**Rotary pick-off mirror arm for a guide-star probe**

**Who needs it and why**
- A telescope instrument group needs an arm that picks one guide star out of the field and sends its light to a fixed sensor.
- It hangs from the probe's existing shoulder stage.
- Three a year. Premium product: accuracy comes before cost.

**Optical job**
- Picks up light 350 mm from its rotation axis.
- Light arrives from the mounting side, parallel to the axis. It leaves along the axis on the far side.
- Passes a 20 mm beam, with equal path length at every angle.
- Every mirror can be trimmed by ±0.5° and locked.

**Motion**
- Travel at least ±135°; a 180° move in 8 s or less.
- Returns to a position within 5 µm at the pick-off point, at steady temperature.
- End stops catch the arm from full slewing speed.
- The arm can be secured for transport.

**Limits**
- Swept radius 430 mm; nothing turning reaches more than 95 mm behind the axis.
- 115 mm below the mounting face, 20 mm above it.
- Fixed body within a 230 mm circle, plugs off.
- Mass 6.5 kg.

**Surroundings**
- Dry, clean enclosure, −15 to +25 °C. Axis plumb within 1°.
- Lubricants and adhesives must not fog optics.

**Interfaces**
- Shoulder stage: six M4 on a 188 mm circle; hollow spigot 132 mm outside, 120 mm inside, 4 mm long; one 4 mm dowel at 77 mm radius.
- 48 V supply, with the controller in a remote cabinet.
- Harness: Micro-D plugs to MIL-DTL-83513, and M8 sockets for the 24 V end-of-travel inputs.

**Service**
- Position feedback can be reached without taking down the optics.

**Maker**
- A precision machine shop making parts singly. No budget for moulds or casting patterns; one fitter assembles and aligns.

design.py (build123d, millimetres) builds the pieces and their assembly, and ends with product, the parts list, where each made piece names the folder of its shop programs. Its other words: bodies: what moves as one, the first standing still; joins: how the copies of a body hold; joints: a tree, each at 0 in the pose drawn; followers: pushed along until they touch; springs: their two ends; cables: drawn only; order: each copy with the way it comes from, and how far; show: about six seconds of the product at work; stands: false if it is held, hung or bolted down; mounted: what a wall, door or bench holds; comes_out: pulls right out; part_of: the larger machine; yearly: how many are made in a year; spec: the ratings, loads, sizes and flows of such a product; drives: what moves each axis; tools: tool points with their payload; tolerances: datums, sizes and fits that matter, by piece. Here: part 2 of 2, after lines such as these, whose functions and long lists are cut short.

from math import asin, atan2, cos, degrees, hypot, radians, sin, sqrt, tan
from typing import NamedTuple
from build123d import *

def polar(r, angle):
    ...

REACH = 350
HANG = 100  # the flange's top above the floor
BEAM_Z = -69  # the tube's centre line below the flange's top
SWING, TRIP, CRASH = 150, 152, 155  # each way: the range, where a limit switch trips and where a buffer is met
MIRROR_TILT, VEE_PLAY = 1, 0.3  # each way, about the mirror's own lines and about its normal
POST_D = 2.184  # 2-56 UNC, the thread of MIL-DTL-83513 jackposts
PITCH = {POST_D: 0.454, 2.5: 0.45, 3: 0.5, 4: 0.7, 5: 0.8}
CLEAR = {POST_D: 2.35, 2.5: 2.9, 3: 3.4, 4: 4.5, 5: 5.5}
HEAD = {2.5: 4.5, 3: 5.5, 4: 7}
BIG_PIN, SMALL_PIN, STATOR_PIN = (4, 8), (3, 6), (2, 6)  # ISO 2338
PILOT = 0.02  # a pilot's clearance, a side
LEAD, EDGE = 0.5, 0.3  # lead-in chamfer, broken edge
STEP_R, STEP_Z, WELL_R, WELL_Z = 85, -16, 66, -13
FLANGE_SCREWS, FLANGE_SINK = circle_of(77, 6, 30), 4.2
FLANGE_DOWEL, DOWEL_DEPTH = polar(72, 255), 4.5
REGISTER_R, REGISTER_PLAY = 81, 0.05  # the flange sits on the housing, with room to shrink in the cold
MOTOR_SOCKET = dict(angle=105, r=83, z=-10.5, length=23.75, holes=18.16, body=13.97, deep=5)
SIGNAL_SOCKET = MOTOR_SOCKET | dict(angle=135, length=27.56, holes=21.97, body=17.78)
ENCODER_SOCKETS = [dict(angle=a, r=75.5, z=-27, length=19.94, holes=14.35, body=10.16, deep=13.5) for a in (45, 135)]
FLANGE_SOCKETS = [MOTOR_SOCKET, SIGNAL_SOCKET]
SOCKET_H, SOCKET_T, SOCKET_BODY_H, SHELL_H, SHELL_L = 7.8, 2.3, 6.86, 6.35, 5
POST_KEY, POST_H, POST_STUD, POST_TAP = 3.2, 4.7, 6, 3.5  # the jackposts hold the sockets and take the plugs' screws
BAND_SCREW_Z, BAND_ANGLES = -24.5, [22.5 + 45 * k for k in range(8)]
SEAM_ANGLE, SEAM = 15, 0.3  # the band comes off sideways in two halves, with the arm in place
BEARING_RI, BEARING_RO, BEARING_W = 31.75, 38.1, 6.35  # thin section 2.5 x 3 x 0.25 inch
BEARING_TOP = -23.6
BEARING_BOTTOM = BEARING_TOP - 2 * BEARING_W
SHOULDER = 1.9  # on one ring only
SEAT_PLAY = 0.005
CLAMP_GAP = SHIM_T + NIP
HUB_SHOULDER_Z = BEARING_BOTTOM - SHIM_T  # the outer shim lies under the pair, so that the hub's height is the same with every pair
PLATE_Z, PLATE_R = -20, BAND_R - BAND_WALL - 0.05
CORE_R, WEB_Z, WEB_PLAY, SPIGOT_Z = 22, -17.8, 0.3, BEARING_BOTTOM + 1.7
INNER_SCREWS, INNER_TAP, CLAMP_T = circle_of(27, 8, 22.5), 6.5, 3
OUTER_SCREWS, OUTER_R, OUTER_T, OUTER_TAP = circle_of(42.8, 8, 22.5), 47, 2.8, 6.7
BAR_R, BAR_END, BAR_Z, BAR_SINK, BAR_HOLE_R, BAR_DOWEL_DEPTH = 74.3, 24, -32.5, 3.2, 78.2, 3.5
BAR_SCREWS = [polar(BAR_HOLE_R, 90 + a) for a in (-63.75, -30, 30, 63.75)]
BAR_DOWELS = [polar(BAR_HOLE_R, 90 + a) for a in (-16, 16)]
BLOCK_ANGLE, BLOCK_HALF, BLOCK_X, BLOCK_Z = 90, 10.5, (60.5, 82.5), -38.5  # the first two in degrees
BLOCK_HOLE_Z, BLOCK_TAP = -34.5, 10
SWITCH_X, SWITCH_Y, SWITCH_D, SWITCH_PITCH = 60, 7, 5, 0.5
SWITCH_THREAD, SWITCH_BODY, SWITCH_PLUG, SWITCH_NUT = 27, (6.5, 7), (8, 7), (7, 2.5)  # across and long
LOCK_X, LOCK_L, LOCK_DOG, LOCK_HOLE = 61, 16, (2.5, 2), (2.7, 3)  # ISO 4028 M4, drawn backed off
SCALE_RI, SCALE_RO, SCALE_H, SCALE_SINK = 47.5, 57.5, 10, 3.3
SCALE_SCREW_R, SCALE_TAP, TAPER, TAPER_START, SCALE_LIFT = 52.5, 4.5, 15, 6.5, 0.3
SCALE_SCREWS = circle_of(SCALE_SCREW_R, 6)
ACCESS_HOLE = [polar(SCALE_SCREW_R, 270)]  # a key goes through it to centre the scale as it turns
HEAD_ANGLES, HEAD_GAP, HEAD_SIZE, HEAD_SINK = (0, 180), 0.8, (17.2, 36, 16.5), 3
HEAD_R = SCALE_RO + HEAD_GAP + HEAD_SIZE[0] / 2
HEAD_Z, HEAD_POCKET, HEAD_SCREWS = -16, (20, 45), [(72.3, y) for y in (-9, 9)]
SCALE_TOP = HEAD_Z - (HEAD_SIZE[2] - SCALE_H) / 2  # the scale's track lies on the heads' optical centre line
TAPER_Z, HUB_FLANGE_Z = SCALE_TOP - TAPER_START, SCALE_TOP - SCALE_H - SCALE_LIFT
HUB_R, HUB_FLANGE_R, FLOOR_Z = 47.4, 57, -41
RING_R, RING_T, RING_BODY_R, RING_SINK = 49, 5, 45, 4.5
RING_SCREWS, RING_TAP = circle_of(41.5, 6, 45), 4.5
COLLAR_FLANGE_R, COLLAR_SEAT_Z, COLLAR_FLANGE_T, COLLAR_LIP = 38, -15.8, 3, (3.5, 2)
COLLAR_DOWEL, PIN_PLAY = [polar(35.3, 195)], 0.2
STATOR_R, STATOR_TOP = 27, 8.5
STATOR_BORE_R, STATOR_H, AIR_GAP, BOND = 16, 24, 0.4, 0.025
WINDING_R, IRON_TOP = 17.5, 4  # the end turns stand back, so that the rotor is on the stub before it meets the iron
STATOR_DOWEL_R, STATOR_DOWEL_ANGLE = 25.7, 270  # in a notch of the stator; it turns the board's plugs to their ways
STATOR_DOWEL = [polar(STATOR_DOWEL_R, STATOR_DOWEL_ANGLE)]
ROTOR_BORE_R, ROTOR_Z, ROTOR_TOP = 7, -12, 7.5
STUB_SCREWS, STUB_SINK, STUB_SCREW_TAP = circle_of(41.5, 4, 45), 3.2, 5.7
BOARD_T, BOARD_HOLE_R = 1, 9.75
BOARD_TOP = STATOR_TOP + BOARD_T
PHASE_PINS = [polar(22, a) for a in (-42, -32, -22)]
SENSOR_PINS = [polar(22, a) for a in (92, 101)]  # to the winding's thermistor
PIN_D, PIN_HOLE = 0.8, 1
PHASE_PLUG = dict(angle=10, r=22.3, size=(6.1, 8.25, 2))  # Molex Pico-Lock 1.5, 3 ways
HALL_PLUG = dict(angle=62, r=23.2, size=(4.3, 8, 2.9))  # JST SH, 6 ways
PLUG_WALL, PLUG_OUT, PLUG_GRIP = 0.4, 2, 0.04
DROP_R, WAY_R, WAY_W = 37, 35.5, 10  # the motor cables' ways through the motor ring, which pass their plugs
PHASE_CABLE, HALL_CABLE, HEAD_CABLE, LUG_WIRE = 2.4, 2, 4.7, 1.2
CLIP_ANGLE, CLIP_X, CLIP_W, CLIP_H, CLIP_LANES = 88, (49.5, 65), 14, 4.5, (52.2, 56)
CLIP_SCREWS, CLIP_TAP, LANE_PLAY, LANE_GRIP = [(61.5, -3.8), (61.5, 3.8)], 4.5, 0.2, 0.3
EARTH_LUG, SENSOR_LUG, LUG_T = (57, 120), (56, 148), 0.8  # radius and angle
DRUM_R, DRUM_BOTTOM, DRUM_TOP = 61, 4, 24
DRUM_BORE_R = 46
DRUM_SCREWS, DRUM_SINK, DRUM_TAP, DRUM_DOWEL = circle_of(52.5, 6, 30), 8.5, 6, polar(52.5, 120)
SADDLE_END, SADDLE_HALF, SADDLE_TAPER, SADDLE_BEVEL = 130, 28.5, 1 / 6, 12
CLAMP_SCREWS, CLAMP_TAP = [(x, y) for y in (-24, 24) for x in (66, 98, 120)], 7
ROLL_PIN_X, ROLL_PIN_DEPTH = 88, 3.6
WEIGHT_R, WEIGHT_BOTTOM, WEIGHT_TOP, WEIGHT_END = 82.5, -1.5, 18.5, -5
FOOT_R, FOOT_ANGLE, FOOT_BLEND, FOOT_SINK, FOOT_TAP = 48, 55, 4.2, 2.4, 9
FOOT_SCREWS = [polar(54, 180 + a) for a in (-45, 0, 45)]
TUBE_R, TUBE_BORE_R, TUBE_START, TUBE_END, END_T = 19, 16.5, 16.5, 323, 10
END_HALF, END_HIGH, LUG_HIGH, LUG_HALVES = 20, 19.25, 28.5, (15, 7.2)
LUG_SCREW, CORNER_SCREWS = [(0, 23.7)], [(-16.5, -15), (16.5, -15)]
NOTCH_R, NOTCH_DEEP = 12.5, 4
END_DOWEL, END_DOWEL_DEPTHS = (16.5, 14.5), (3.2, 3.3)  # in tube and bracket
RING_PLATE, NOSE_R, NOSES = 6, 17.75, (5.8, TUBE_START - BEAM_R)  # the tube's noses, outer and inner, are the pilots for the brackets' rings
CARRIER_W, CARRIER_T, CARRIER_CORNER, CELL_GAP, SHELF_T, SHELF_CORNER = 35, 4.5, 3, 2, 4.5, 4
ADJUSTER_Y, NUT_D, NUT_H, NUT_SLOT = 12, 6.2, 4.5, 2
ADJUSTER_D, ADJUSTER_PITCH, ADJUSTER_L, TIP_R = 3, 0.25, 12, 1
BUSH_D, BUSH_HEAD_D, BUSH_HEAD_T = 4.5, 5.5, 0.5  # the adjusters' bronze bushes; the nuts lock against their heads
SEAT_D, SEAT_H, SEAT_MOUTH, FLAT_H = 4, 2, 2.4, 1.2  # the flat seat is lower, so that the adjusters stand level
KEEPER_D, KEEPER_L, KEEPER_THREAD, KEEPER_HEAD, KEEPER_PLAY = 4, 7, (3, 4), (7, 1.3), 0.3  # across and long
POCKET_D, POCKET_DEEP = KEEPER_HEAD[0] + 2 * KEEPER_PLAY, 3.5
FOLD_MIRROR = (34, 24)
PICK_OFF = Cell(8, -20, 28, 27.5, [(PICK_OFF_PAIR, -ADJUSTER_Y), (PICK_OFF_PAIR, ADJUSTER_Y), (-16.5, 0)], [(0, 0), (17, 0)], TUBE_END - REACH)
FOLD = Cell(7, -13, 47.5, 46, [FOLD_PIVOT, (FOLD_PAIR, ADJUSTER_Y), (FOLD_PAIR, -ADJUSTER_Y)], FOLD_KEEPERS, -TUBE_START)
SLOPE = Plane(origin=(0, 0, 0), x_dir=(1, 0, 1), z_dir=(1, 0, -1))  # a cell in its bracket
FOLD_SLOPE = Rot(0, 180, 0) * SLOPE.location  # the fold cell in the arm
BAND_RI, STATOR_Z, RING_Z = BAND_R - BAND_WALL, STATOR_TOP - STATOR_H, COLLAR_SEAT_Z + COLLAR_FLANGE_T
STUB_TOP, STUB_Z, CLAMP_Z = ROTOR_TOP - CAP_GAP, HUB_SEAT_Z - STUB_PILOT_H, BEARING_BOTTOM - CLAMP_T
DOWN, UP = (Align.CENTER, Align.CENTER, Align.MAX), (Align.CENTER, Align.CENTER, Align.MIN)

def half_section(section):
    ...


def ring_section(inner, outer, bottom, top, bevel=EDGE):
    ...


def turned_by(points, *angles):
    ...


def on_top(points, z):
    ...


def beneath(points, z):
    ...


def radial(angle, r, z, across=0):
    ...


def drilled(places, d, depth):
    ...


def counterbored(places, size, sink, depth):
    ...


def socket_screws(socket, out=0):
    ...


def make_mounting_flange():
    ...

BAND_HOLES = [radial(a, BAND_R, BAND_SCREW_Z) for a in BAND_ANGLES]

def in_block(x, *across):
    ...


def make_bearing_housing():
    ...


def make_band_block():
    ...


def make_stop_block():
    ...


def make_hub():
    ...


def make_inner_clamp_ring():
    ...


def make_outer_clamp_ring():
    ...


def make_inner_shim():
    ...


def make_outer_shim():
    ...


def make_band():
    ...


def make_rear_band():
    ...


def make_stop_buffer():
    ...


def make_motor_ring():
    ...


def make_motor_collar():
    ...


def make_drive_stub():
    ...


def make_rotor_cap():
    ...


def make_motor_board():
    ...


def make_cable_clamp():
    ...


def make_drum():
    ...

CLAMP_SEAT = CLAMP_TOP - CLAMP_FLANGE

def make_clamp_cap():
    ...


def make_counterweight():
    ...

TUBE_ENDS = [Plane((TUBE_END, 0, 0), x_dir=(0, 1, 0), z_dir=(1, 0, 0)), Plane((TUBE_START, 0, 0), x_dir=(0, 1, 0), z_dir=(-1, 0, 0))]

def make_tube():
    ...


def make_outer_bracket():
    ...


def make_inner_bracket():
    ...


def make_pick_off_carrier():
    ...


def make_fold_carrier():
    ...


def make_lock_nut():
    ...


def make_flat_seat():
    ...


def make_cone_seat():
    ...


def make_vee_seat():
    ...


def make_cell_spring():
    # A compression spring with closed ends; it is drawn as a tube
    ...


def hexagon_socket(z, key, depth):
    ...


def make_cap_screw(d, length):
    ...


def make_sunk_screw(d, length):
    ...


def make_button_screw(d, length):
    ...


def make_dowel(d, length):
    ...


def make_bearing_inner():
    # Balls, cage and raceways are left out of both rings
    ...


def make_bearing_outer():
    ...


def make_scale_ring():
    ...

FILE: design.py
def make_read_head():
    with BuildPart() as head:
        with Locations((HEAD_R, 0, 0)):
            Box(*HEAD_SIZE, align=DOWN)
        counterbored(beneath(HEAD_SCREWS, -HEAD_SIZE[2]), 2.5, HEAD_SINK, HEAD_SIZE[2])
    return head.part


def make_limit_switch():
    # The sensing face is the origin; the M8 plug's three pins are left out
    (body_d, body_l), (plug_d, plug_l) = SWITCH_BODY, SWITCH_PLUG
    neck, end = SWITCH_THREAD + body_l, SWITCH_THREAD + body_l + plug_l
    with BuildPart() as switch:
        revolve(half_section([(0, end), (plug_d / 2, end, EDGE), (plug_d / 2, neck), (body_d / 2, neck), (body_d / 2, SWITCH_THREAD),
                              (SWITCH_D / 2, SWITCH_THREAD), (SWITCH_D / 2, 0, EDGE), (0, 0)]), Axis.Z)
        drilled(on_top([(0, 0)], end), plug_d - 2, plug_l - 1)
    return switch.part


def make_switch_nut():
    key, high = SWITCH_NUT
    with BuildPart() as nut:
        with BuildSketch():
            RegularPolygon(key / 2, 6, major_radius=False, rotation=30)
            Circle(SWITCH_D / 2, mode=Mode.SUBTRACT)
        extrude(amount=high)
    return nut.part


def make_lock_screw():
    """The dog's tip is the origin."""
    dog_r, dog_l = LOCK_DOG[0] / 2, LOCK_DOG[1]
    with BuildPart() as screw:
        revolve(half_section([(0, LOCK_L), (2, LOCK_L, 0.4), (2, dog_l, 0.4), (dog_r, dog_l), (dog_r, 0, EDGE), (0, 0)]), Axis.Z)
        hexagon_socket(LOCK_L, 2, 2.5)
    return screw.part


def make_stator():
    with BuildPart() as stator:
        revolve(ring_section(WINDING_R, STATOR_R, STATOR_Z, STATOR_TOP, LEAD), Axis.Z)
        revolve(half_section([(STATOR_BORE_R, IRON_TOP, LEAD), (WINDING_R, IRON_TOP), (WINDING_R, ROTOR_Z), (STATOR_BORE_R, ROTOR_Z, LEAD)]), Axis.Z)
        with Locations((0, 0, STATOR_Z)), PolarLocations(STATOR_DOWEL_R, 1, STATOR_DOWEL_ANGLE):
            Box(2 * STATOR_PIN[0], STATOR_PIN[0] + PIN_PLAY, STATOR_PIN[1], align=UP, mode=Mode.SUBTRACT)
        with Locations(*on_top(PHASE_PINS + SENSOR_PINS, STATOR_TOP)):
            Cylinder(PIN_D / 2, BOARD_T + 0.6, align=UP)
    return stator.part


def make_rotor():
    with BuildPart() as rotor:
        revolve(ring_section(ROTOR_BORE_R, STATOR_BORE_R - AIR_GAP, ROTOR_Z, ROTOR_TOP, LEAD), Axis.Z)
    return rotor.part


def make_header(plug):
    deep, wide, high = plug["size"]
    with BuildPart() as header:
        Box(deep, wide, high, align=UP)
        with Locations((deep / 4, 0, high / 2)):
            Box(deep, wide - 2 * PLUG_WALL, high - 2 * PLUG_WALL, mode=Mode.SUBTRACT)
    return header.part


def make_plug(plug):
    deep, wide, high = plug["size"]
    with BuildPart() as body:
        with Locations((deep / 2, 0, high / 2)):
            Box(0.75 * deep, wide - 2 * PLUG_WALL + PLUG_GRIP, high - 2 * PLUG_WALL, align=(Align.MAX, Align.CENTER, Align.CENTER))
            Box(PLUG_OUT, wide, high - PLUG_WALL, align=(Align.MIN, Align.CENTER, Align.CENTER))
    return body.part


def make_socket(socket):
    # The insulator and its contacts are left out of the shell
    with BuildPart() as body:
        with BuildSketch():
            RectangleRounded(SOCKET_H, socket["length"], 1)
            with GridLocations(0, socket["holes"], 1, 2):
                Circle(CLEAR[POST_D] / 2, mode=Mode.SUBTRACT)
        extrude(amount=SOCKET_T)
        Box(SOCKET_BODY_H, socket["body"], socket["deep"], align=DOWN)
        with BuildSketch(Plane.XY.offset(SOCKET_T)) as shell:
            Trapezoid(socket["body"] + 0.6, SHELL_H, 80, rotation=90)
            fillet(shell.vertices(), 2)
            offset(amount=-0.7, mode=Mode.SUBTRACT)
        extrude(amount=SHELL_L)
    return body.part


def make_jackpost():
    with BuildPart() as post:
        with BuildSketch():
            RegularPolygon(POST_KEY / 2, 6, major_radius=False)
        extrude(amount=POST_H)
        Cylinder(POST_D / 2, POST_STUD, align=DOWN)
        drilled(on_top([(0, 0)], POST_H), POST_D, POST_TAP)
    return post.part


LUG_BARREL = (4, 8)


def make_ring_lug(d):
    with BuildPart() as lug:
        with BuildSketch():
            Circle(HEAD[3] / 2)
            Rectangle(LUG_BARREL[1], d, align=(Align.MIN, Align.CENTER))
            Circle(1.6, mode=Mode.SUBTRACT)
        extrude(amount=LUG_T)
        with BuildSketch(Plane.YZ.offset(LUG_BARREL[0])), Locations((0, d / 2)):
            RectangleRounded(d, d, d / 3)
        extrude(amount=LUG_BARREL[1] - LUG_BARREL[0])
    return lug.part


def make_adjuster():
    """The ball's centre is the origin."""
    top = ADJUSTER_L - TIP_R
    with BuildPart() as screw:
        Sphere(TIP_R)
        revolve(half_section([(0, top), (ADJUSTER_D / 2, top, 0.2), (ADJUSTER_D / 2, 0.7), (TIP_R, 0.2), (0, 0.2)]), Axis.Z)
        hexagon_socket(top, 1.5, 2)
    return screw.part


def make_adjuster_bush():
    with BuildPart() as bush:
        revolve(half_section([(ADJUSTER_D / 2, BUSH_HEAD_T), (BUSH_HEAD_D / 2, BUSH_HEAD_T), (BUSH_HEAD_D / 2, 0), (BUSH_D / 2, 0),
                              (BUSH_D / 2, -SHELF_T, EDGE), (ADJUSTER_D / 2, -SHELF_T)]), Axis.Z)
    return bush.part


def make_keeper_screw():
    """The shoulder's end is the origin."""
    (d, length), (head_d, head_h) = KEEPER_THREAD, KEEPER_HEAD
    with BuildPart() as screw:
        revolve(half_section([(0, KEEPER_L + head_h), (head_d / 2, KEEPER_L + head_h, EDGE), (head_d / 2, KEEPER_L), (KEEPER_D / 2, KEEPER_L),
                              (KEEPER_D / 2, 0), (d / 2, 0), (d / 2, -length, EDGE), (0, -length)]), Axis.Z)
        hexagon_socket(KEEPER_L + head_h, 2, 1.8)
    return screw.part


def make_pick_off_mirror():
    with BuildPart() as mirror_blank:
        with Locations(((PICK_OFF.start + PICK_OFF.end) / 2, 0, 0)):
            Box(PICK_OFF.end - PICK_OFF.start, CARRIER_W, PICK_OFF.glass, align=UP)
    return mirror_blank.part


def make_fold_mirror():
    with BuildPart() as mirror_blank:
        with BuildSketch():
            Ellipse(FOLD_MIRROR[0] / 2, FOLD_MIRROR[1] / 2)
        extrude(amount=FOLD.glass)
    return mirror_blank.part


# ---------------------------------------------------------------- places
STAGE, ARM = Pos(0, 0, HANG), Pos(0, 0, HANG + BEAM_Z)
OUTER, INNER = ARM * Pos(REACH, 0, 0), ARM * Rot(0, 180, 0)
CELLS = [(PICK_OFF, OUTER * SLOPE.location), (FOLD, ARM * FOLD_SLOPE)]
HEADS = [STAGE * Rot(0, 0, a) * Pos(0, 0, HEAD_Z) for a in HEAD_ANGLES]
BUFFERS = [STAGE * Rot(0, 0, BLOCK_ANGLE + BLOCK_HALF) * Pos(0, 0, BLOCK_Z), STAGE * Rot(0, 0, BLOCK_ANGLE - BLOCK_HALF) * Location((0, 0, BAR_Z), (180, 0, 0))]
CLIP = STAGE * Rot(0, 0, CLIP_ANGLE) * Pos(0, 0, WELL_Z)
LUGS = [STAGE * Rot(0, 0, a) * Location((r, 0, WELL_Z), (0, 0, -90)) for r, a in (EARTH_LUG, SENSOR_LUG)]
SUNK_BALL = TIP_R * sqrt(2) - SEAT_MOUTH / 2
BALL_HEIGHTS = (SUNK_BALL, SUNK_BALL, TIP_R + FLAT_H - SEAT_H)  # behind the carrier: in the cone, in the vee, on the flat


def plug_place(plug):
    return STAGE * Rot(0, 0, plug["angle"]) * Pos(plug["r"], 0, BOARD_TOP)


def socket_place(socket):
    return STAGE * radial(socket["angle"], socket["r"], socket["z"])


def seat_place(cell, place, k):
    """The vee points at the cone."""
    (x0, y0), (x1, y1) = cell.adjusters[:2]
    return place * Location((*cell.adjusters[k], cell.back), (0, 0, degrees(atan2(y1 - y0, x1 - x0))))


def ball_place(cell, place, k):
    return place * Pos(*cell.adjusters[k], cell.back + BALL_HEIGHTS[k])


if __name__ == "__main__":
    m25x16, m3 = make_cap_screw(2.5, 16), {length: make_cap_screw(3, length) for length in (6, 8, 10, 12, 14, 16)}
    m4 = {length: make_cap_screw(4, length) for length in (14, 16)}
    button = make_button_screw(4, 10)
    sunk = {length: make_sunk_screw(3, length) for length in (8, 10)}
    big_pin, small_pin = make_dowel(*BIG_PIN), make_dowel(*SMALL_PIN)
    bearing_inner, bearing_outer = make_bearing_inner(), make_bearing_outer()
    read_head, encoder_socket, jackpost = make_read_head(), make_socket(ENCODER_SOCKETS[0]), make_jackpost()
    switch, switch_nut, buffer = make_limit_switch(), make_switch_nut(), make_stop_buffer()
    seats = [make_cone_seat(), make_vee_seat(), make_flat_seat()]
    adjuster, bush, lock_nut = make_adjuster(), make_adjuster_bush(), make_lock_nut()
    keeper, spring = make_keeper_screw(), make_cell_spring()
    bearing_places = [STAGE * Pos(0, 0, BEARING_BOTTOM + k * BEARING_W) for k in range(2)]
    tube_ends = [ARM * end.location for end in TUBE_ENDS]

    assembly = Compound(children=[
        STAGE * make_mounting_flange(),  # Mounting flange-1
        STAGE * make_bearing_housing(),  # Bearing housing-1
        STAGE * Rot(0, 0, SEAM_ANGLE + 180) * make_band(),  # Band-1
        STAGE * Rot(0, 0, SEAM_ANGLE) * make_rear_band(),  # Rear band-1
        STAGE * Rot(0, 0, 180) * make_band_block(),  # Band block-1
        STAGE * make_stop_block(),  # Stop block-1
        *[STAGE * p * m3[14] for p in beneath(turned_by(BAR_SCREWS, 0, 180), BAR_Z + BAR_SINK)],  # Block screw
        *[STAGE * p * small_pin for p in on_top(turned_by(BAR_DOWELS, 0, 180), PLATE_Z - SMALL_PIN[1] / 2)],  # Block dowel
        *[STAGE * p * m4[14] for p in on_top(FLANGE_SCREWS, -FLANGE_SINK)],  # Flange screw
        STAGE * Pos(*FLANGE_DOWEL, WELL_Z - BIG_PIN[1] / 2) * big_pin,  # Flange dowel-1
        *[STAGE * p * button for p in BAND_HOLES],  # Band screw
        *[p * bearing_inner for p in bearing_places],  # Bearing inner ring
        *[p * bearing_outer for p in bearing_places],  # Bearing outer ring
        STAGE * make_inner_clamp_ring(),  # Inner clamp ring-1
        STAGE * Pos(0, 0, SPIGOT_Z - CLAMP_GAP) * make_inner_shim(),  # Inner shim-1
        *[STAGE * p * sunk[10] for p in beneath(INNER_SCREWS, CLAMP_Z)],  # Inner clamp screw
        STAGE * make_hub(),  # Hub-1
        STAGE * Pos(0, 0, HUB_SHOULDER_Z) * make_outer_shim(),  # Outer shim-1
        STAGE * Pos(0, 0, BEARING_TOP) * make_outer_clamp_ring(),  # Outer clamp ring-1
        *[STAGE * p * sunk[8] for p in on_top(OUTER_SCREWS, BEARING_TOP + OUTER_T)],  # Outer clamp screw
        STAGE * make_scale_ring(),  # Encoder scale ring-1
        *[STAGE * p * m3[10] for p in on_top(SCALE_SCREWS, SCALE_TOP - SCALE_SINK)],  # Scale screw
        *[STAGE * p * make_button_screw(4, 5) for p in on_top(ACCESS_HOLE, WELL_Z)],  # Access screw
        *[h * read_head for h in HEADS],  # Encoder read head
        *[h * p * m25x16 for h in HEADS for p in beneath(HEAD_SCREWS, HEAD_SINK - HEAD_SIZE[2])],  # Read head screw
        *[socket_place(s) * encoder_socket for s in ENCODER_SOCKETS],  # Encoder socket
        *[p * buffer for p in BUFFERS],  # Stop buffer
        *[STAGE * p * switch for p in in_block(SWITCH_X, -SWITCH_Y, SWITCH_Y)],  # Limit switch
        *[STAGE * p * switch_nut for p in in_block(BLOCK_X[1], -SWITCH_Y, SWITCH_Y)],  # Switch nut
        *[STAGE * p * make_lock_screw() for p in in_block(LOCK_X, 0)],  # Lock screw
        STAGE * make_drive_stub(),  # Drive stub-1
        *[STAGE * p * m3[8] for p in beneath(STUB_SCREWS, STUB_Z + STUB_SINK)],  # Stub screw
        STAGE * make_rotor(),  # Motor rotor-1
        STAGE * make_rotor_cap(),  # Rotor cap-1
        STAGE * Pos(0, 0, BOARD_TOP) * make_sunk_screw(4, 10),  # Rotor screw-1
        STAGE * make_stator(),  # Motor stator-1
        STAGE * make_motor_collar(),  # Motor collar-1
        *[STAGE * p * make_dowel(*STATOR_PIN) for p in on_top(STATOR_DOWEL, STATOR_Z - COLLAR_LIP[1])],  # Stator dowel
        *[STAGE * p * small_pin for p in beneath(COLLAR_DOWEL, WELL_Z)],  # Collar dowel
        STAGE * make_motor_ring(),  # Motor ring-1
        *[STAGE * p * m3[12] for p in on_top(RING_SCREWS, -RING_SINK)],  # Motor ring screw
        STAGE * Pos(0, 0, STATOR_TOP) * make_motor_board(),  # Motor board-1
        plug_place(PHASE_PLUG) * make_header(PHASE_PLUG),  # Phase header-1
        plug_place(PHASE_PLUG) * make_plug(PHASE_PLUG),  # Phase plug-1
        plug_place(HALL_PLUG) * make_header(HALL_PLUG),  # Hall header-1
        plug_place(HALL_PLUG) * make_plug(HALL_PLUG),  # Hall plug-1
        CLIP * make_cable_clamp(),  # Cable clamp-1
        *[CLIP * p * m3[8] for p in on_top(CLIP_SCREWS, CLIP_H)],  # Cable clamp screw
        LUGS[0] * make_ring_lug(2.4),  # Earth lug-1
        LUGS[1] * make_ring_lug(3),  # Bearing temperature sensor-1
        *[p * Pos(0, 0, LUG_T) * m3[6] for p in LUGS],  # Lug screw
        socket_place(MOTOR_SOCKET) * make_socket(MOTOR_SOCKET),  # Motor socket-1
        socket_place(SIGNAL_SOCKET) * make_socket(SIGNAL_SOCKET),  # Signal socket-1
        *[STAGE * p * jackpost for s in FLANGE_SOCKETS + ENCODER_SOCKETS for p in socket_screws(s, SOCKET_T)],  # Jackpost
        ARM * make_drum(),  # Drum-1
        *[ARM * p * m4[16] for p in beneath(DRUM_SCREWS, DRUM_BOTTOM + DRUM_SINK)],  # Drum screw
        ARM * Pos(*DRUM_DOWEL, DRUM_TOP - BIG_PIN[1] / 2) * big_pin,  # Drum dowel-1
        ARM * make_counterweight(),  # Counterweight-1
        *[ARM * p * button for p in beneath(FOOT_SCREWS, WEIGHT_BOTTOM + FOOT_SINK)],  # Counterweight screw
        ARM * make_tube(),  # Tube-1
        ARM * Pos(ROLL_PIN_X, 0, TUBE_R + ROLL_PIN_DEPTH - SMALL_PIN[1]) * small_pin,  # Tube dowel-1
        ARM * make_clamp_cap(),  # Clamp cap-1
        *[ARM * p * m3[8] for p in beneath(CLAMP_SCREWS, CLAMP_SEAT)],  # Cap screw
        OUTER * make_outer_bracket(),  # Outer bracket-1
        INNER * make_inner_bracket(),  # Inner bracket-1
        *[tube_ends[0] * p * m3[16] for p in beneath(LUG_SCREW, -END_T)],  # Bracket lug screw
        *[tube_ends[1] * p * m3[14] for p in beneath(LUG_SCREW, -END_T)],  # Inner lug screw
        *[e * p * m3[12] for e in tube_ends for p in beneath(CORNER_SCREWS, NOTCH_DEEP - END_T)],  # Bracket corner screw
        *[e * Pos(*END_DOWEL, -END_DOWEL_DEPTHS[0]) * small_pin for e in tube_ends],  # Bracket dowel
        CELLS[0][1] * make_pick_off_mirror(),  # Pick-off mirror-1
        CELLS[0][1] * Pos(0, 0, PICK_OFF.glass) * make_pick_off_carrier(),  # Pick-off carrier-1
        CELLS[1][1] * make_fold_mirror(),  # Fold mirror-1
        CELLS[1][1] * Pos(0, 0, FOLD.glass) * make_fold_carrier(),  # Fold carrier-1
        *[seat_place(c, p, 0) * seats[0] for c, p in CELLS],  # Cone seat
        *[seat_place(c, p, 1) * seats[1] for c, p in CELLS],  # Vee seat
        *[seat_place(c, p, 2) * seats[2] for c, p in CELLS],  # Flat seat
        *[ball_place(c, p, k) * adjuster for c, p in CELLS for k in range(3)],  # Adjuster
        *[p * q * bush for c, p in CELLS for q in on_top(c.adjusters, c.shelf_back)],  # Adjuster bush
        *[p * q * lock_nut for c, p in CELLS for q in on_top(c.adjusters, c.shelf_back + BUSH_HEAD_T)],  # Lock nut
        *[p * q * spring for c, p in CELLS for q in on_top(c.keepers, c.shelf_back - POCKET_DEEP)],  # Cell spring
        *[p * q * keeper for c, p in CELLS for q in on_top(c.keepers, c.back)],  # Keeper screw
    ])


# ---------------------------------------------------------------- product
def copies(name, last, first=1):
    return [f"{name}-{k}" for k in range(first, last + 1)]


def xyz(vector):
    return [round(v, 3) for v in Vector(vector)]


def way_of(place, direction=(0, 0, 1)):
    return xyz((place * Pos(direction)).position - place.position)


def put(what, direction, travel):
    return {"put": [what] if isinstance(what, str) else what, "from": list(direction), "travel": travel}


def made(folder, material, finish):
    return {"folder": folder, "material": material, "finish": finish}


def unit(name, material, finish, grams, **more):
    return {"bought": name, "material": material, "finish": finish, "grams": grams, **more}


def thread(male, d, pitch, start, end):
    return {"male": male, "d": d, "pitch": pitch, "from": [0, 0, start], "to": [0, 0, end]}


def fit(at, size, position=None, **more):
    return {"at": list(at), "size": size, **({"position": position} if position else {}), **more}


def toleranced(face, register, *others):
    """The datums are the face that a piece seats on and the fit that centres it."""
    return {"general": "ISO 2768-mK", "datums": [list(face), register["at"]], "features": [register, *others]}


def cable(d, finish, corners):
    """A fixed cable through corners given as radius, angle and z; each is rounded to a radius of just over three diameters."""
    points = [Vector(*polar(r, a), HANG + z) for r, a, z in corners]
    legs = [b - a for a, b in zip(points, points[1:])]
    through = [(points[0], legs[0])]
    for corner, before, after in zip(points[1:], legs, legs[1:]):
        tangent = 3.05 * d * tan(radians(before.get_angle(after)) / 2)
        through += [(corner - before.normalized() * tangent, before), (corner + after.normalized() * tangent, after)]
    through.append((points[-1], legs[-1]))
    return {"d": d, "finish": finish, "through": [["stage", xyz(p), xyz(v.normalized())] for p, v in through]}


def beside(r, angle, across, z):
    """The corner that lies across from a radius."""
    return hypot(r, across), angle + degrees(atan2(across, r)), z


def plug_lead(plug, z):
    r, top = plug["r"] + plug["size"][0] / 2 + PLUG_OUT, BOARD_TOP + plug["size"][2] / 2
    return [(r, plug["angle"], top), (DROP_R, plug["angle"], top), (DROP_R, plug["angle"], z), (RING_R + 2, plug["angle"], z)]


def lug_lead(lug, d, socket):
    z, angle = WELL_Z + d / 2, beside(*lug, -LUG_BARREL[1] - 5, 0)[1]
    return [beside(*lug, -LUG_BARREL[1], z), beside(*lug, -LUG_BARREL[1] - 5, z), into(socket, angle, z)]


def into(socket, angle, z):
    return (socket["r"] - socket["deep"]) / cos(radians(angle - socket["angle"])), angle, z


def head_lead(angle, socket):
    """From the head's end round one bend into the side of its socket's hood."""
    half, z = (socket["angle"] - angle) / 2, socket["z"]
    way = half / abs(half)
    return [beside(HEAD_R, angle, way * HEAD_SIZE[1] / 2, z), (HEAD_R / cos(radians(half)), angle + half, z), beside(HEAD_R, socket["angle"], -way * socket["body"] / 2, z)]


def outward(angle):
    return (*polar(1, angle), 0)


PHASE_Z, HALL_Z = WELL_Z + PHASE_CABLE / 2, WELL_Z + HALL_CABLE / 2
ALUMINIUM, TITANIUM, STAINLESS, SEAT_STEEL = "aluminium 6061-T6", "titanium grade 2", "stainless steel 303", "stainless steel 420"
BEARING = "thin-section angular-contact ball bearing 63.5 x 76.2 x 6.35, stainless, matched back to back"
MOTOR = "frameless brushless torque motor 54 x 24, 48 V, 3 A peak, 0.4 N m, with winding thermistor"
ENCODER = "absolute optical ring encoder 115 mm, 26 bit BiSS-C, 5 V"
ABOVE, BELOW = (0, 0, 1), (0, 0, -1)
# Screws and jackposts go in with a low-outgassing thread lock. Scale, cap and cable clamp screws take 0.3 N m only.
SCREWS = {"Flange screw": "ISO4762 M4x14", "Band screw": "ISO7380 M4x10", "Block screw": "ISO4762 M3x14",
          "Inner clamp screw": "ISO10642 M3x10", "Outer clamp screw": "ISO10642 M3x8",
          "Scale screw": "ISO4762 M3x10", "Access screw": "ISO7380 M4x5", "Read head screw": "ISO4762 M2.5x16",
          "Stub screw": "ISO4762 M3x8", "Rotor screw": "ISO10642 M4x10", "Motor ring screw": "ISO4762 M3x12", "Cable clamp screw": "ISO4762 M3x8",
          "Lug screw": "ISO4762 M3x6", "Drum screw": "ISO4762 M4x16", "Counterweight screw": "ISO7380 M4x10", "Cap screw": "ISO4762 M3x8",
          "Bracket lug screw": "ISO4762 M3x16", "Inner lug screw": "ISO4762 M3x14", "Bracket corner screw": "ISO4762 M3x12",
          "Flange dowel": "ISO2338 4x8", "Drum dowel": "ISO2338 4x8", "Tube dowel": "ISO2338 3x6", "Collar dowel": "ISO2338 3x6",
          "Block dowel": "ISO2338 3x6", "Stator dowel": "ISO2338 2x6", "Bracket dowel": "ISO2338 3x6"}
CELL_NAMES = [("Pick-off", "Outer bracket-1"), ("Fold", "Inner bracket-1")]


def two(name, k):
    return copies(name, 2 * k + 2, 2 * k + 1)


def three(name, k):
    return copies(name, 3 * k + 3, 3 * k + 1)


def cell_seats(k):
    return [f"{kind} seat-{k + 1}" for kind in ("Cone", "Vee", "Flat")]


def setters(k):
    """The two adjusters that turn a mirror about the third, in the cone: the move, the seat's number, the seat, the adjuster and its lock nut."""
    return [(move, n, cell_seats(k)[n], three("Adjuster", k)[n], three("Lock nut", k)[n]) for n, move in ((1, "tilt"), (2, "lean"))]


def cell_bodies(k):
    name = CELL_NAMES[k][0]
    bodies = {f"{name.lower()} mirror": [f"{name} carrier-1", f"{name} mirror-1", *cell_seats(k), *two("Keeper screw", k)]}
    for move, _, _, screw, nut in setters(k):
        bodies |= {f"{name.lower()} {move} adjuster": [screw], f"{name.lower()} {move} lock nut": [nut]}
    return bodies


def cell_joints(k):
    (cell, place), name = CELLS[k], CELL_NAMES[k][0].lower()
    balls = [xyz(ball_place(cell, place, n).position) for n in range(3)]
    # An adjuster's lever is its distance from the cone, along the mirror or across it; it travels far enough for MIRROR_TILT about both lines
    levers = [max(abs(a - b) for a, b in zip(at, cell.adjusters[0])) for at in cell.adjusters[1:]]
    tilt, lean = 1.1 * MIRROR_TILT * levers[0] / (2 * ADJUSTER_Y), 1.1 * MIRROR_TILT
    joints = [{"name": f"{name} mirror", "type": "ball", "on": "arm", "moves": f"{name} mirror", "at": balls[0], "axis": way_of(place),
               "range": {"tilt": [-tilt, tilt], "lean": [-lean, lean], "turn": [-VEE_PLAY, VEE_PLAY]}}]
    for (move, n, _, _, nut), lever in zip(setters(k), levers):
        turns = round(360 * lever * tan(radians(MIRROR_TILT)) / ADJUSTER_PITCH, -1)
        screw, lock, bush = f"{name} {move} adjuster", f"{name} {move} lock nut", three("Adjuster bush", k)[n]
        helix = {"type": "screw", "at": balls[n], "axis": way_of(place), "pitch": ADJUSTER_PITCH}
        # The range is the useful one: an adjuster has no stop, and screws right out
        joints += [{"name": screw, "on": "arm", "moves": screw, **helix, "range": [-turns, turns], "after": {lock: turns + 90}, "holds_by": [nut, bush]},
                   {"name": lock, "on": screw, "moves": lock, **helix, "range": [0, 360 * NUT_H / ADJUSTER_PITCH], "comes_out": True}]
    return joints


def cell_followers(k):
    """The screw that lies in line with the cone comes first, for it alone sets its move."""
    tilt, lean = [{"joint": f"{CELL_NAMES[k][0].lower()} mirror.{move}", "between": [seat, screw], "toward": 1} for move, _, seat, screw, _ in setters(k)]
    return [lean | {"toward": -1}, tilt] if CELLS[k][0] is FOLD else [tilt, lean]


def cell_springs(k):
    (cell, place), name = CELLS[k], CELL_NAMES[k][0].lower()
    return [{"copy": spring, "from": ["arm", xyz((place * Pos(*at, cell.shelf_back - POCKET_DEEP)).position)],
             "to": [f"{name} mirror", xyz((place * Pos(*at, cell.back + KEEPER_L)).position)]} for spring, at in zip(two("Cell spring", k), cell.keepers)]


def bracket_screws(k):
    """They go in along the tube."""
    end = ARM * TUBE_ENDS[k].location
    names = [("Bracket lug screw-1", "Inner lug screw-1")[k], *two("Bracket corner screw", k)]
    return [{"put": [name], "path": [way_of(end, (0, 0, -20)), way_of(end, (y, z, 0))]} for name, (y, z) in zip(names, LUG_SCREW + CORNER_SCREWS)]


def cell_steps(k):
    """The carrier is laid on the adjusters' balls; springs and keeper screws go in from behind, in full view."""
    (name, bracket), place = CELL_NAMES[k], CELLS[k][1]
    behind, front = way_of(place), way_of(place, BELOW)
    plate = [{"put": [f"{name} carrier-1"]}, put(cell_seats(k), behind, 10), put(f"{name} mirror-1", front, 10)]
    return {"group": f"{name} cell", "steps": [
        {"put": [bracket]}, put(three("Adjuster bush", k), behind, 10), put(three("Adjuster", k), behind, 20),
        {"group": f"{name} plate", "steps": plate},
        {"put": [f"@{name} plate"], "path": [way_of(place, (0, 0, -SEAT_H)), way_of(place, (80, 0, 0))]},
        put(two("Cell spring", k), behind, 10), put(two("Keeper screw", k), behind, 20), put(three("Lock nut", k), behind, 15)]}


def socket_steps(name, socket, k):
    way = outward(socket["angle"])
    return [put(name, way, 30), put(two("Jackpost", k), way, 25)]

def head_steps(k):
    """A head comes in from the side and is lifted into its pocket; its socket, on the same lead, goes up into its niche."""
    path = [[0, 0, PLATE_Z - HEAD_Z - 0.5], [*polar(50, HEAD_ANGLES[k]), 0]]
    return [{"put": [f"Encoder read head-{k + 1}"], "path": path}, put(two("Read head screw", k), BELOW, 40),
            put(f"Encoder socket-{k + 1}", BELOW, 30), put(two("Jackpost", k + 2), outward(ENCODER_SOCKETS[k]["angle"]), 25)]


def switch_steps(k):
    return [{"group": f"switch {k}", "steps": [{"put": [f"Limit switch-{k}"]}, put(f"Switch nut-{k}", outward(BLOCK_ANGLE + 180), 30)]},
            put(f"@switch {k}", outward(BLOCK_ANGLE), 30)]


LOCK_RANGE = [round(360 * (x - LOCK_X - LOCK_DOG[1]) / PITCH[4]) for x in (HUB_FLANGE_R, BLOCK_X[1] + LOCK_DOG[1])]  # from locked to out of the block
SEAT_Z = BEARING_TOP - BEARING_W

product = {
    "name": "Rotary pick-off mirror arm",
    "yearly": 3,
    "part_of": "theta-phi guide-star probe of a telescope instrument",
    "stands": False,
    "mounted": ["Mounting flange-1"],
    "pieces": {
        "Mounting flange": made("mounting_flange", ALUMINIUM, "#1d701d anodised"),
        "Bearing housing": made("bearing_housing", SEAT_STEEL, "stainless steel"),
        "Hub": made("hub", SEAT_STEEL, "stainless steel"),
        "Inner clamp ring": made("inner_clamp_ring", SEAT_STEEL, "stainless steel"),
        "Outer clamp ring": made("outer_clamp_ring", SEAT_STEEL, "stainless steel"),
        "Inner shim": made("inner_shim", SEAT_STEEL, "stainless steel"),
        "Outer shim": made("outer_shim", SEAT_STEEL, "stainless steel"),
        "Band": made("band", ALUMINIUM, "#b4b4b8 anodised"),
        "Rear band": made("rear_band", ALUMINIUM, "#b4b4b8 anodised"),
        "Band block": made("band_block", ALUMINIUM, "black anodised"),
        "Stop block": made("stop_block", ALUMINIUM, "black anodised"),
        "Stop buffer": made("stop_buffer", "rubber EPDM", "black rubber"),
        "Motor ring": made("motor_ring", ALUMINIUM, "#a01414 anodised"),
        "Motor collar": made("motor_collar", ALUMINIUM, "aluminium"),
        "Drive stub": made("drive_stub", STAINLESS, "stainless steel"),
        "Rotor cap": made("rotor_cap", STAINLESS, "stainless steel"),
        "Motor board": made("motor_board", "FR4", "#10c810 plastic"),
        "Cable clamp": made("cable_clamp", "acetal (POM)", "black plastic"),
        "Drum": made("drum", ALUMINIUM, "#808082 anodised"),
        "Clamp cap": made("clamp_cap", ALUMINIUM, "#8c1010 anodised"),
        "Counterweight": made("counterweight", STAINLESS, "stainless steel"),
        "Tube": made("tube", ALUMINIUM, "#24784a anodised"),
        "Outer bracket": made("outer_bracket", ALUMINIUM, "#a8a818 anodised"),
        "Inner bracket": made("inner_bracket", ALUMINIUM, "#aab56c anodised"),
        "Pick-off carrier": made("pick_off_carrier", TITANIUM, "#a8640f anodised"),
        "Fold carrier": made("fold_carrier", TITANIUM, "#a04608 anodised"),
        "Lock nut": made("lock_nut", ALUMINIUM, "#a80c10 anodised"),
        "Cone seat": made("cone_seat", SEAT_STEEL, "stainless steel"),
        "Vee seat": made("vee_seat", SEAT_STEEL, "stainless steel"),
        "Flat seat": made("flat_seat", SEAT_STEEL, "stainless steel"),
        "Cell spring": made("cell_spring", "stainless steel 304", "stainless steel"),
        "Bearing inner ring": unit(BEARING, "stainless steel", "stainless steel", 26),
        "Bearing outer ring": unit(BEARING, "stainless steel", "stainless steel", 33),
        # The motor is ordered to these sizes and ratings; it is no named maker's part
        "Motor stator": unit(MOTOR, "steel", "black plastic", 190),
        "Motor rotor": unit(MOTOR, "steel", "steel", 88),
        # Ring and heads have the sizes of Renishaw RESA and RESOLUTE ETR, the grade for the cold; each head comes with its lead and socket
        "Encoder scale ring": unit(ENCODER + ", scale", "stainless steel", "stainless steel", 230),
        "Encoder read head": unit(ENCODER + ", read head for -40 to 80 C", "aluminium", "black paint", 18),
        "Encoder socket": unit("Micro-D connector socket, 9 ways, with side-entry hood", "aluminium", "nickel", 4),
        "Limit switch": unit("inductive limit switch M5x0.5 x 41 with keyed M8 plug, 1.5 mm range, 24 V, normally closed", "stainless steel", "stainless steel", 5,
                             threads=[thread(True, SWITCH_D, SWITCH_PITCH, SWITCH_THREAD, 0)]),
        "Switch nut": unit("thin hexagon nut M5x0.5, 7 across flats", "stainless steel", "stainless steel", 0.5,
                           threads=[thread(False, SWITCH_D, SWITCH_PITCH, SWITCH_NUT[1], 0)]),
        "Lock screw": unit("dog-point set screw ISO 4028 M4 x 16, with locking patch", "stainless steel", "stainless steel", 1.3,
                           threads=[thread(True, 4, PITCH[4], LOCK_L, LOCK_DOG[1])]),
        "Phase header": unit("Molex Pico-Lock 1.5 header, 3 ways, 3.5 A", "PA6", "black plastic", 0.2),
        "Phase plug": unit("Molex Pico-Lock 1.5 keyed plug, 3 ways, 3.5 A", "PA6", "black plastic", 0.1),
        "Hall header": unit("JST SH header, 6 ways", "PA6", "light grey plastic", 0.1),
        "Hall plug": unit("JST SH keyed plug, 6 ways", "PA6", "light grey plastic", 0.1),
        "Motor socket": unit("Micro-D connector socket, 15 ways, 3 A a contact", "aluminium", "nickel", 3),
        "Signal socket": unit("Micro-D connector socket, 21 ways", "aluminium", "nickel", 4),
        "Jackpost": unit("Micro-D jackpost, 2-56 UNC", "stainless steel", "stainless steel", 0.4,
                         threads=[thread(True, POST_D, PITCH[POST_D], 0, -POST_STUD), thread(False, POST_D, PITCH[POST_D], POST_H, POST_H - POST_TAP)]),
        "Earth lug": unit("ring terminal M3", "copper", "tin", 0.4),
        "Bearing temperature sensor": unit("Pt1000 temperature sensor in a ring lug M3", "copper", "tin", 0.5),
        "Pick-off mirror": unit("flat mirror 48 x 35 x 8, glass-ceramic, protected silver", "glass", "#0868a8 paint", 34),
        "Fold mirror": unit("elliptical flat mirror 34 x 24 x 7, glass-ceramic, protected silver", "glass", "#0868a8 paint", 11),
        "Adjuster": unit("ball-tip fine adjustment screw M3x0.25 x 12", "stainless steel", "stainless steel", 0.6,
                         threads=[thread(True, ADJUSTER_D, ADJUSTER_PITCH, ADJUSTER_L - TIP_R, 0.7)]),
        "Adjuster bush": unit("flanged threaded bush M3x0.25, matched to the adjustment screw", "phosphor bronze", "bronze", 0.4,
                              threads=[thread(False, ADJUSTER_D, ADJUSTER_PITCH, BUSH_HEAD_T, -SHELF_T)]),
        "Keeper screw": unit("low-head shoulder screw 4 x 7, M3", "stainless steel", "stainless steel", 1.2,
                             threads=[thread(True, KEEPER_THREAD[0], PITCH[KEEPER_THREAD[0]], 0, -KEEPER_THREAD[1])]),
        **{name: {"bought": size, "material": "stainless steel", "finish": "stainless steel"} for name, size in SCREWS.items()},
    },
    "bodies": {
        "stage": ["Mounting flange-1"],
        "arm": ["Hub-1", "Outer shim-1", "Outer clamp ring-1", "Encoder scale ring-1", "Drive stub-1", "Motor rotor-1", "Rotor cap-1", "Rotor screw-1", "Drum-1",
                "Drum dowel-1", "Counterweight-1", "Tube-1", "Tube dowel-1", "Clamp cap-1", "Outer bracket-1", "Inner bracket-1",
                *copies("Bearing outer ring", 2), *copies("Outer clamp screw", 8), *copies("Scale screw", 6), *copies("Stub screw", 4),
                *copies("Drum screw", 6), *copies("Counterweight screw", 3), *copies("Cap screw", 6), "Bracket lug screw-1", "Inner lug screw-1",
                *copies("Bracket corner screw", 4), *copies("Bracket dowel", 2), *copies("Adjuster bush", 6), *copies("Cell spring", 4),
                # The cones' adjusters are set to height on the bench and locked; they stand as fixed
                "Adjuster-1", "Adjuster-4", "Lock nut-1", "Lock nut-4"],
        "transport lock": ["Lock screw-1"],
        **cell_bodies(0), **cell_bodies(1),
    },
    "joins": [
        ["Motor stator-1", "Motor collar-1", "glue"], ["Motor rotor-1", "Drive stub-1", "glue"], ["Motor board-1", "Motor stator-1", "solder"],
        ["Phase header-1", "Motor board-1", "solder"], ["Hall header-1", "Motor board-1", "solder"],
        # The plugs are keyed and lock in their headers; they come out by hand
        ["Phase plug-1", "Phase header-1", "press"], ["Hall plug-1", "Hall header-1", "press"],
        ["Flange dowel-1", "Bearing housing-1", "press"], ["Collar dowel-1", "Bearing housing-1", "press"], ["Drum dowel-1", "Hub-1", "press"],
        ["Stator dowel-1", "Motor collar-1", "press"], ["Tube dowel-1", "Drum-1", "press"], ["Clamp cap-1", "Tube-1", "clamp"],
        *[[pin, "Bearing housing-1", "press"] for pin in copies("Block dowel", 4)],
        *[[buffer, "Stop block-1", "glue"] for buffer in copies("Stop buffer", 2)],
        *[[bush, bracket, "press"] for k, (_, bracket) in enumerate(CELL_NAMES) for bush in three("Adjuster bush", k)],
        *[[pin, "Tube-1", "press"] for pin in copies("Bracket dowel", 2)],
        *[[seat, f"{name} carrier-1", "glue"] for k, (name, _) in enumerate(CELL_NAMES) for seat in cell_seats(k)],
        # The mirrors lie on thin pads of silicone, which give as glass and titanium shrink unequally; the pads are not drawn
        *[[f"{name} mirror-1", f"{name} carrier-1", "glue"] for name, _ in CELL_NAMES],
    ],
    "joints": [{"name": "elbow", "type": "hinge", "on": "stage", "moves": "arm", "at": [0, 0, HANG + SEAT_Z], "axis": [0, 0, 1], "range": [-SWING, SWING]},
               {"name": "transport lock", "type": "screw", "on": "stage", "moves": "transport lock", "at": [*polar(LOCK_X, BLOCK_ANGLE), HANG + BLOCK_HOLE_Z],
                "axis": xyz(outward(BLOCK_ANGLE)), "pitch": PITCH[4], "range": LOCK_RANGE, "comes_out": True},
               *cell_joints(0), *cell_joints(1)],
    "followers": [*cell_followers(0), *cell_followers(1)],
    "springs": [*cell_springs(0), *cell_springs(1)],
    "drives": [{"joint": "elbow", "by": ["Motor stator-1", "Motor rotor-1"], "rated": 0.4, "peak": 1, "speed": 30, "brake": False}],
    "tools": [{"on": "Pick-off mirror-1", "at": [REACH, 0, HANG + BEAM_Z], "payload_kg": 0}],
    # The servo drive, its fused supplies and the stop circuit stand in a cabinet; the stop button brakes the motor and then cuts the drive's torque in two channels.
    #   The drive does the same above 45 degrees a second (0.01 J in the arm), and when the two read heads disagree. With the axis plumb there is no brake.
    # 48 V, 3 A peak, from the drive's three phases: Motor socket (four contacts a phase) - phase cable - Phase plug - Motor board - Motor stator.
    # Earth and screen: Motor socket - earth wire - Earth lug on the housing.
    # 5 V, 0.6 A, from the drive's feedback supply: each Encoder socket - its read head's own lead (BiSS-C inputs 1 and 2); Signal socket - Hall cable -
    #   Hall plug - the board's three Hall sensors and the winding's thermistor (analogue inputs). The Pt1000 has a pair of its own to a temperature input.
    # 24 V, 20 mA, from the drive's input supply: the cabinet's two cables go straight onto the limit switches' M8 plugs (limit inputs).
    # Motor socket and Signal socket each come as a tested loom, with plug and lug on; these pass the flange's windows and the motor ring's ways.
    # Each cable is drawn as one round lead; its cores fan out inside the socket's potting
    "cables": [
        cable(PHASE_CABLE, "black rubber", [
            *plug_lead(PHASE_PLUG, PHASE_Z), (56.5, 30, PHASE_Z), (56.5, 64, PHASE_Z), beside(CLIP_LANES[1], CLIP_ANGLE, -10, PHASE_Z),
            beside(CLIP_LANES[1], CLIP_ANGLE, 16, PHASE_Z), into(MOTOR_SOCKET, 104, PHASE_Z)]),
        cable(HALL_CABLE, "light grey plastic", [
            *plug_lead(HALL_PLUG, HALL_Z), beside(CLIP_LANES[0], CLIP_ANGLE, -9, HALL_Z), beside(CLIP_LANES[0], CLIP_ANGLE, 9, HALL_Z),
            (51.5, 115, HALL_Z), (51.5, 132, HALL_Z), into(SIGNAL_SOCKET, 132, HALL_Z)]),
        cable(LUG_WIRE, "#70a020 plastic", lug_lead(EARTH_LUG, 2.4, MOTOR_SOCKET)),
        cable(LUG_WIRE, "white plastic", lug_lead(SENSOR_LUG, 3, SIGNAL_SOCKET)),
        *[cable(HEAD_CABLE, "black rubber", head_lead(angle, socket)) for angle, socket in zip(HEAD_ANGLES, ENCODER_SOCKETS)],
    ],
    # The shims are ground once the bearing pair is measured, the scale is centred through the access hole before that is plugged, a plug screwed
    # into the stub leads the rotor in, and the looms are laid before the cable clamp goes on; the order has no steps for these
    "order": [
        {"put": ["Bearing housing-1"]}, put(["Flange dowel-1", "Collar dowel-1"], ABOVE, 15), put(copies("Block dowel", 4), BELOW, 20),
        put(["Band block-1", "Stop block-1"], BELOW, 25), put(copies("Block screw", 8), BELOW, 25), put(copies("Stop buffer", 2), BELOW, 20),
        {"group": "hub", "steps": [
            {"put": ["Hub-1"]}, put("Drum dowel-1", BELOW, 15), put("Outer shim-1", ABOVE, 20),
            put(["Bearing inner ring-1", "Bearing outer ring-1"], ABOVE, 20), put(["Bearing inner ring-2", "Bearing outer ring-2"], ABOVE, 20),
            put("Outer clamp ring-1", ABOVE, 10), put(copies("Outer clamp screw", 8), ABOVE, 20),
            put("Encoder scale ring-1", ABOVE, 20), put(copies("Scale screw", 6), ABOVE, 20)]},
        put("@hub", BELOW, 40), put("Inner shim-1", BELOW, 25), put("Inner clamp ring-1", BELOW, 25), put(copies("Inner clamp screw", 8), BELOW, 30),
        put("Drive stub-1", BELOW, 70), put(copies("Stub screw", 4), BELOW, 20), put("Access screw-1", ABOVE, 15),
        *head_steps(0), *head_steps(1), *switch_steps(1), *switch_steps(2), put("Lock screw-1", outward(BLOCK_ANGLE), 50),
        put("Rear band-1", outward(SEAM_ANGLE + 90), 110), put("Band-1", outward(SEAM_ANGLE - 90), 100),
        *[put(screw, outward(a), 15) for screw, a in zip(copies("Band screw", 8), BAND_ANGLES)],
        {"group": "stator", "steps": [{"put": ["Motor collar-1"]}, put("Stator dowel-1", BELOW, 10), put("Motor stator-1", ABOVE, 30)]},
        put("@stator", ABOVE, 40), put("Motor ring-1", ABOVE, 30), put(copies("Motor ring screw", 6), ABOVE, 20),
        put("Motor rotor-1", ABOVE, 30), put("Rotor cap-1", ABOVE, 10), put("Rotor screw-1", ABOVE, 15),
        {"group": "board", "steps": [{"put": ["Motor board-1"]}, put(["Phase header-1", "Hall header-1"], ABOVE, 10)]},
        put("@board", ABOVE, 10), put("Mounting flange-1", ABOVE, 40), put(copies("Flange screw", 6), ABOVE, 25),
        *socket_steps("Motor socket-1", MOTOR_SOCKET, 0), *socket_steps("Signal socket-1", SIGNAL_SOCKET, 1),
        put("Phase plug-1", outward(PHASE_PLUG["angle"]), 10), put("Hall plug-1", outward(HALL_PLUG["angle"]), 10),
        put(["Cable clamp-1", "Earth lug-1", "Bearing temperature sensor-1"], ABOVE, 30), put([*copies("Cable clamp screw", 2), *copies("Lug screw", 2)], ABOVE, 30),
        put("Drum-1", BELOW, 20), put(copies("Drum screw", 6), BELOW, 30), put("Tube dowel-1", BELOW, 25),
        put("Counterweight-1", BELOW, 30), put(copies("Counterweight screw", 3), BELOW, 20),
        {"group": "light tube", "steps": [
            {"put": ["Tube-1"]}, put("Bracket dowel-1", (1, 0, 0), 10), put("Bracket dowel-2", (-1, 0, 0), 10),
            cell_steps(0), put("@Pick-off cell", (1, 0, 0), 20), *bracket_screws(0),
            cell_steps(1), put("@Fold cell", (-1, 0, 0), 20), *bracket_screws(1)]},
        put("@light tube", BELOW, 60), put("Clamp cap-1", BELOW, 30), put(copies("Cap screw", 6), BELOW, 15),
    ],
    "show": [{"move": {"elbow": angle}, "seconds": seconds} for angle, seconds in ((-90, 3), (-94, 1), (110, 7), (114, 1), (0, 4))],
    "tolerances": {
        # A thin-section bearing takes the shape of its seat, so seat and shoulder are the datums of housing and hub
        "Bearing housing": toleranced(
            (BEARING_RI + SHOULDER / 2, 0, BEARING_TOP), fit((BEARING_RI - SEAT_PLAY, 0, SEAT_Z), "h5", ra=0.4),
            fit((REGISTER_R - REGISTER_PLAY, 0, WELL_Z - 1.5), "h7", 0.05), fit((COLLAR_FLANGE_R, 0, WELL_Z - 1.5), "H7", 0.05)),
        "Hub": toleranced(
            (BEARING_RO - SHOULDER / 2, 0, HUB_SHOULDER_Z), fit((BEARING_RO + SEAT_PLAY, 0, SEAT_Z), "H5", ra=0.4),
            fit((DRUM_BORE_R, 0, FLOOR_Z - 1.5), "H7", 0.05), fit((HUB_R, 0, TAPER_Z + 1), "h7", 0.03),
            # The scale's taper starts from that h7 seat, in the same cut; it is held to 0.02 either way on a ring gauge's diameter
            {"at": [SCALE_SCREW_R + 3, 0, HUB_FLANGE_Z], "place": 0.05}),
        "Mounting flange": toleranced((WELL_R + 2, 0, WELL_Z), fit((REGISTER_R, 0, WELL_Z - 1.5), "H7"), fit((WELL_R, 0, -3), "H7", 0.05)),
        "Drive stub": toleranced((DRUM_BORE_R - 2, 0, FLOOR_Z), fit((DRUM_BORE_R - PILOT, 0, FLOOR_Z - 2), "h7"), fit((ROTOR_BORE_R - BOND, 0, 0), "h7", 0.03)),
        "Motor collar": toleranced((COLLAR_FLANGE_R - 2, 0, COLLAR_SEAT_Z), fit((COLLAR_FLANGE_R - PILOT, 0, RING_Z - 1.5), "h7"), fit((STATOR_R + BOND, 0, 0), "H7", 0.03)),
        "Drum": toleranced((-DRUM_R + 2, 0, DRUM_TOP), fit((-DRUM_BORE_R, 0, DRUM_TOP - 1.5), "H7")),
        "Tube": toleranced((TUBE_END, 0, LUG_HIGH - 1), fit((TUBE_END + 2, 0, NOSE_R - PILOT), "h7"), fit((TUBE_START - 2, 0, NOSE_R - PILOT), "h7"),
                           fit((SADDLE_END, 0, TUBE_R), "h7")),
        **{bracket[:-2]: toleranced((cell.flange, 0, LUG_HIGH - 1), fit((cell.flange + 2, NOSE_R, 0), "H7")) for (cell, _), (_, bracket) in zip(CELLS, CELL_NAMES)},
    },
    "spec": {"grams": 5800, "volts": 48, "celsius": [-15, 25]},
}
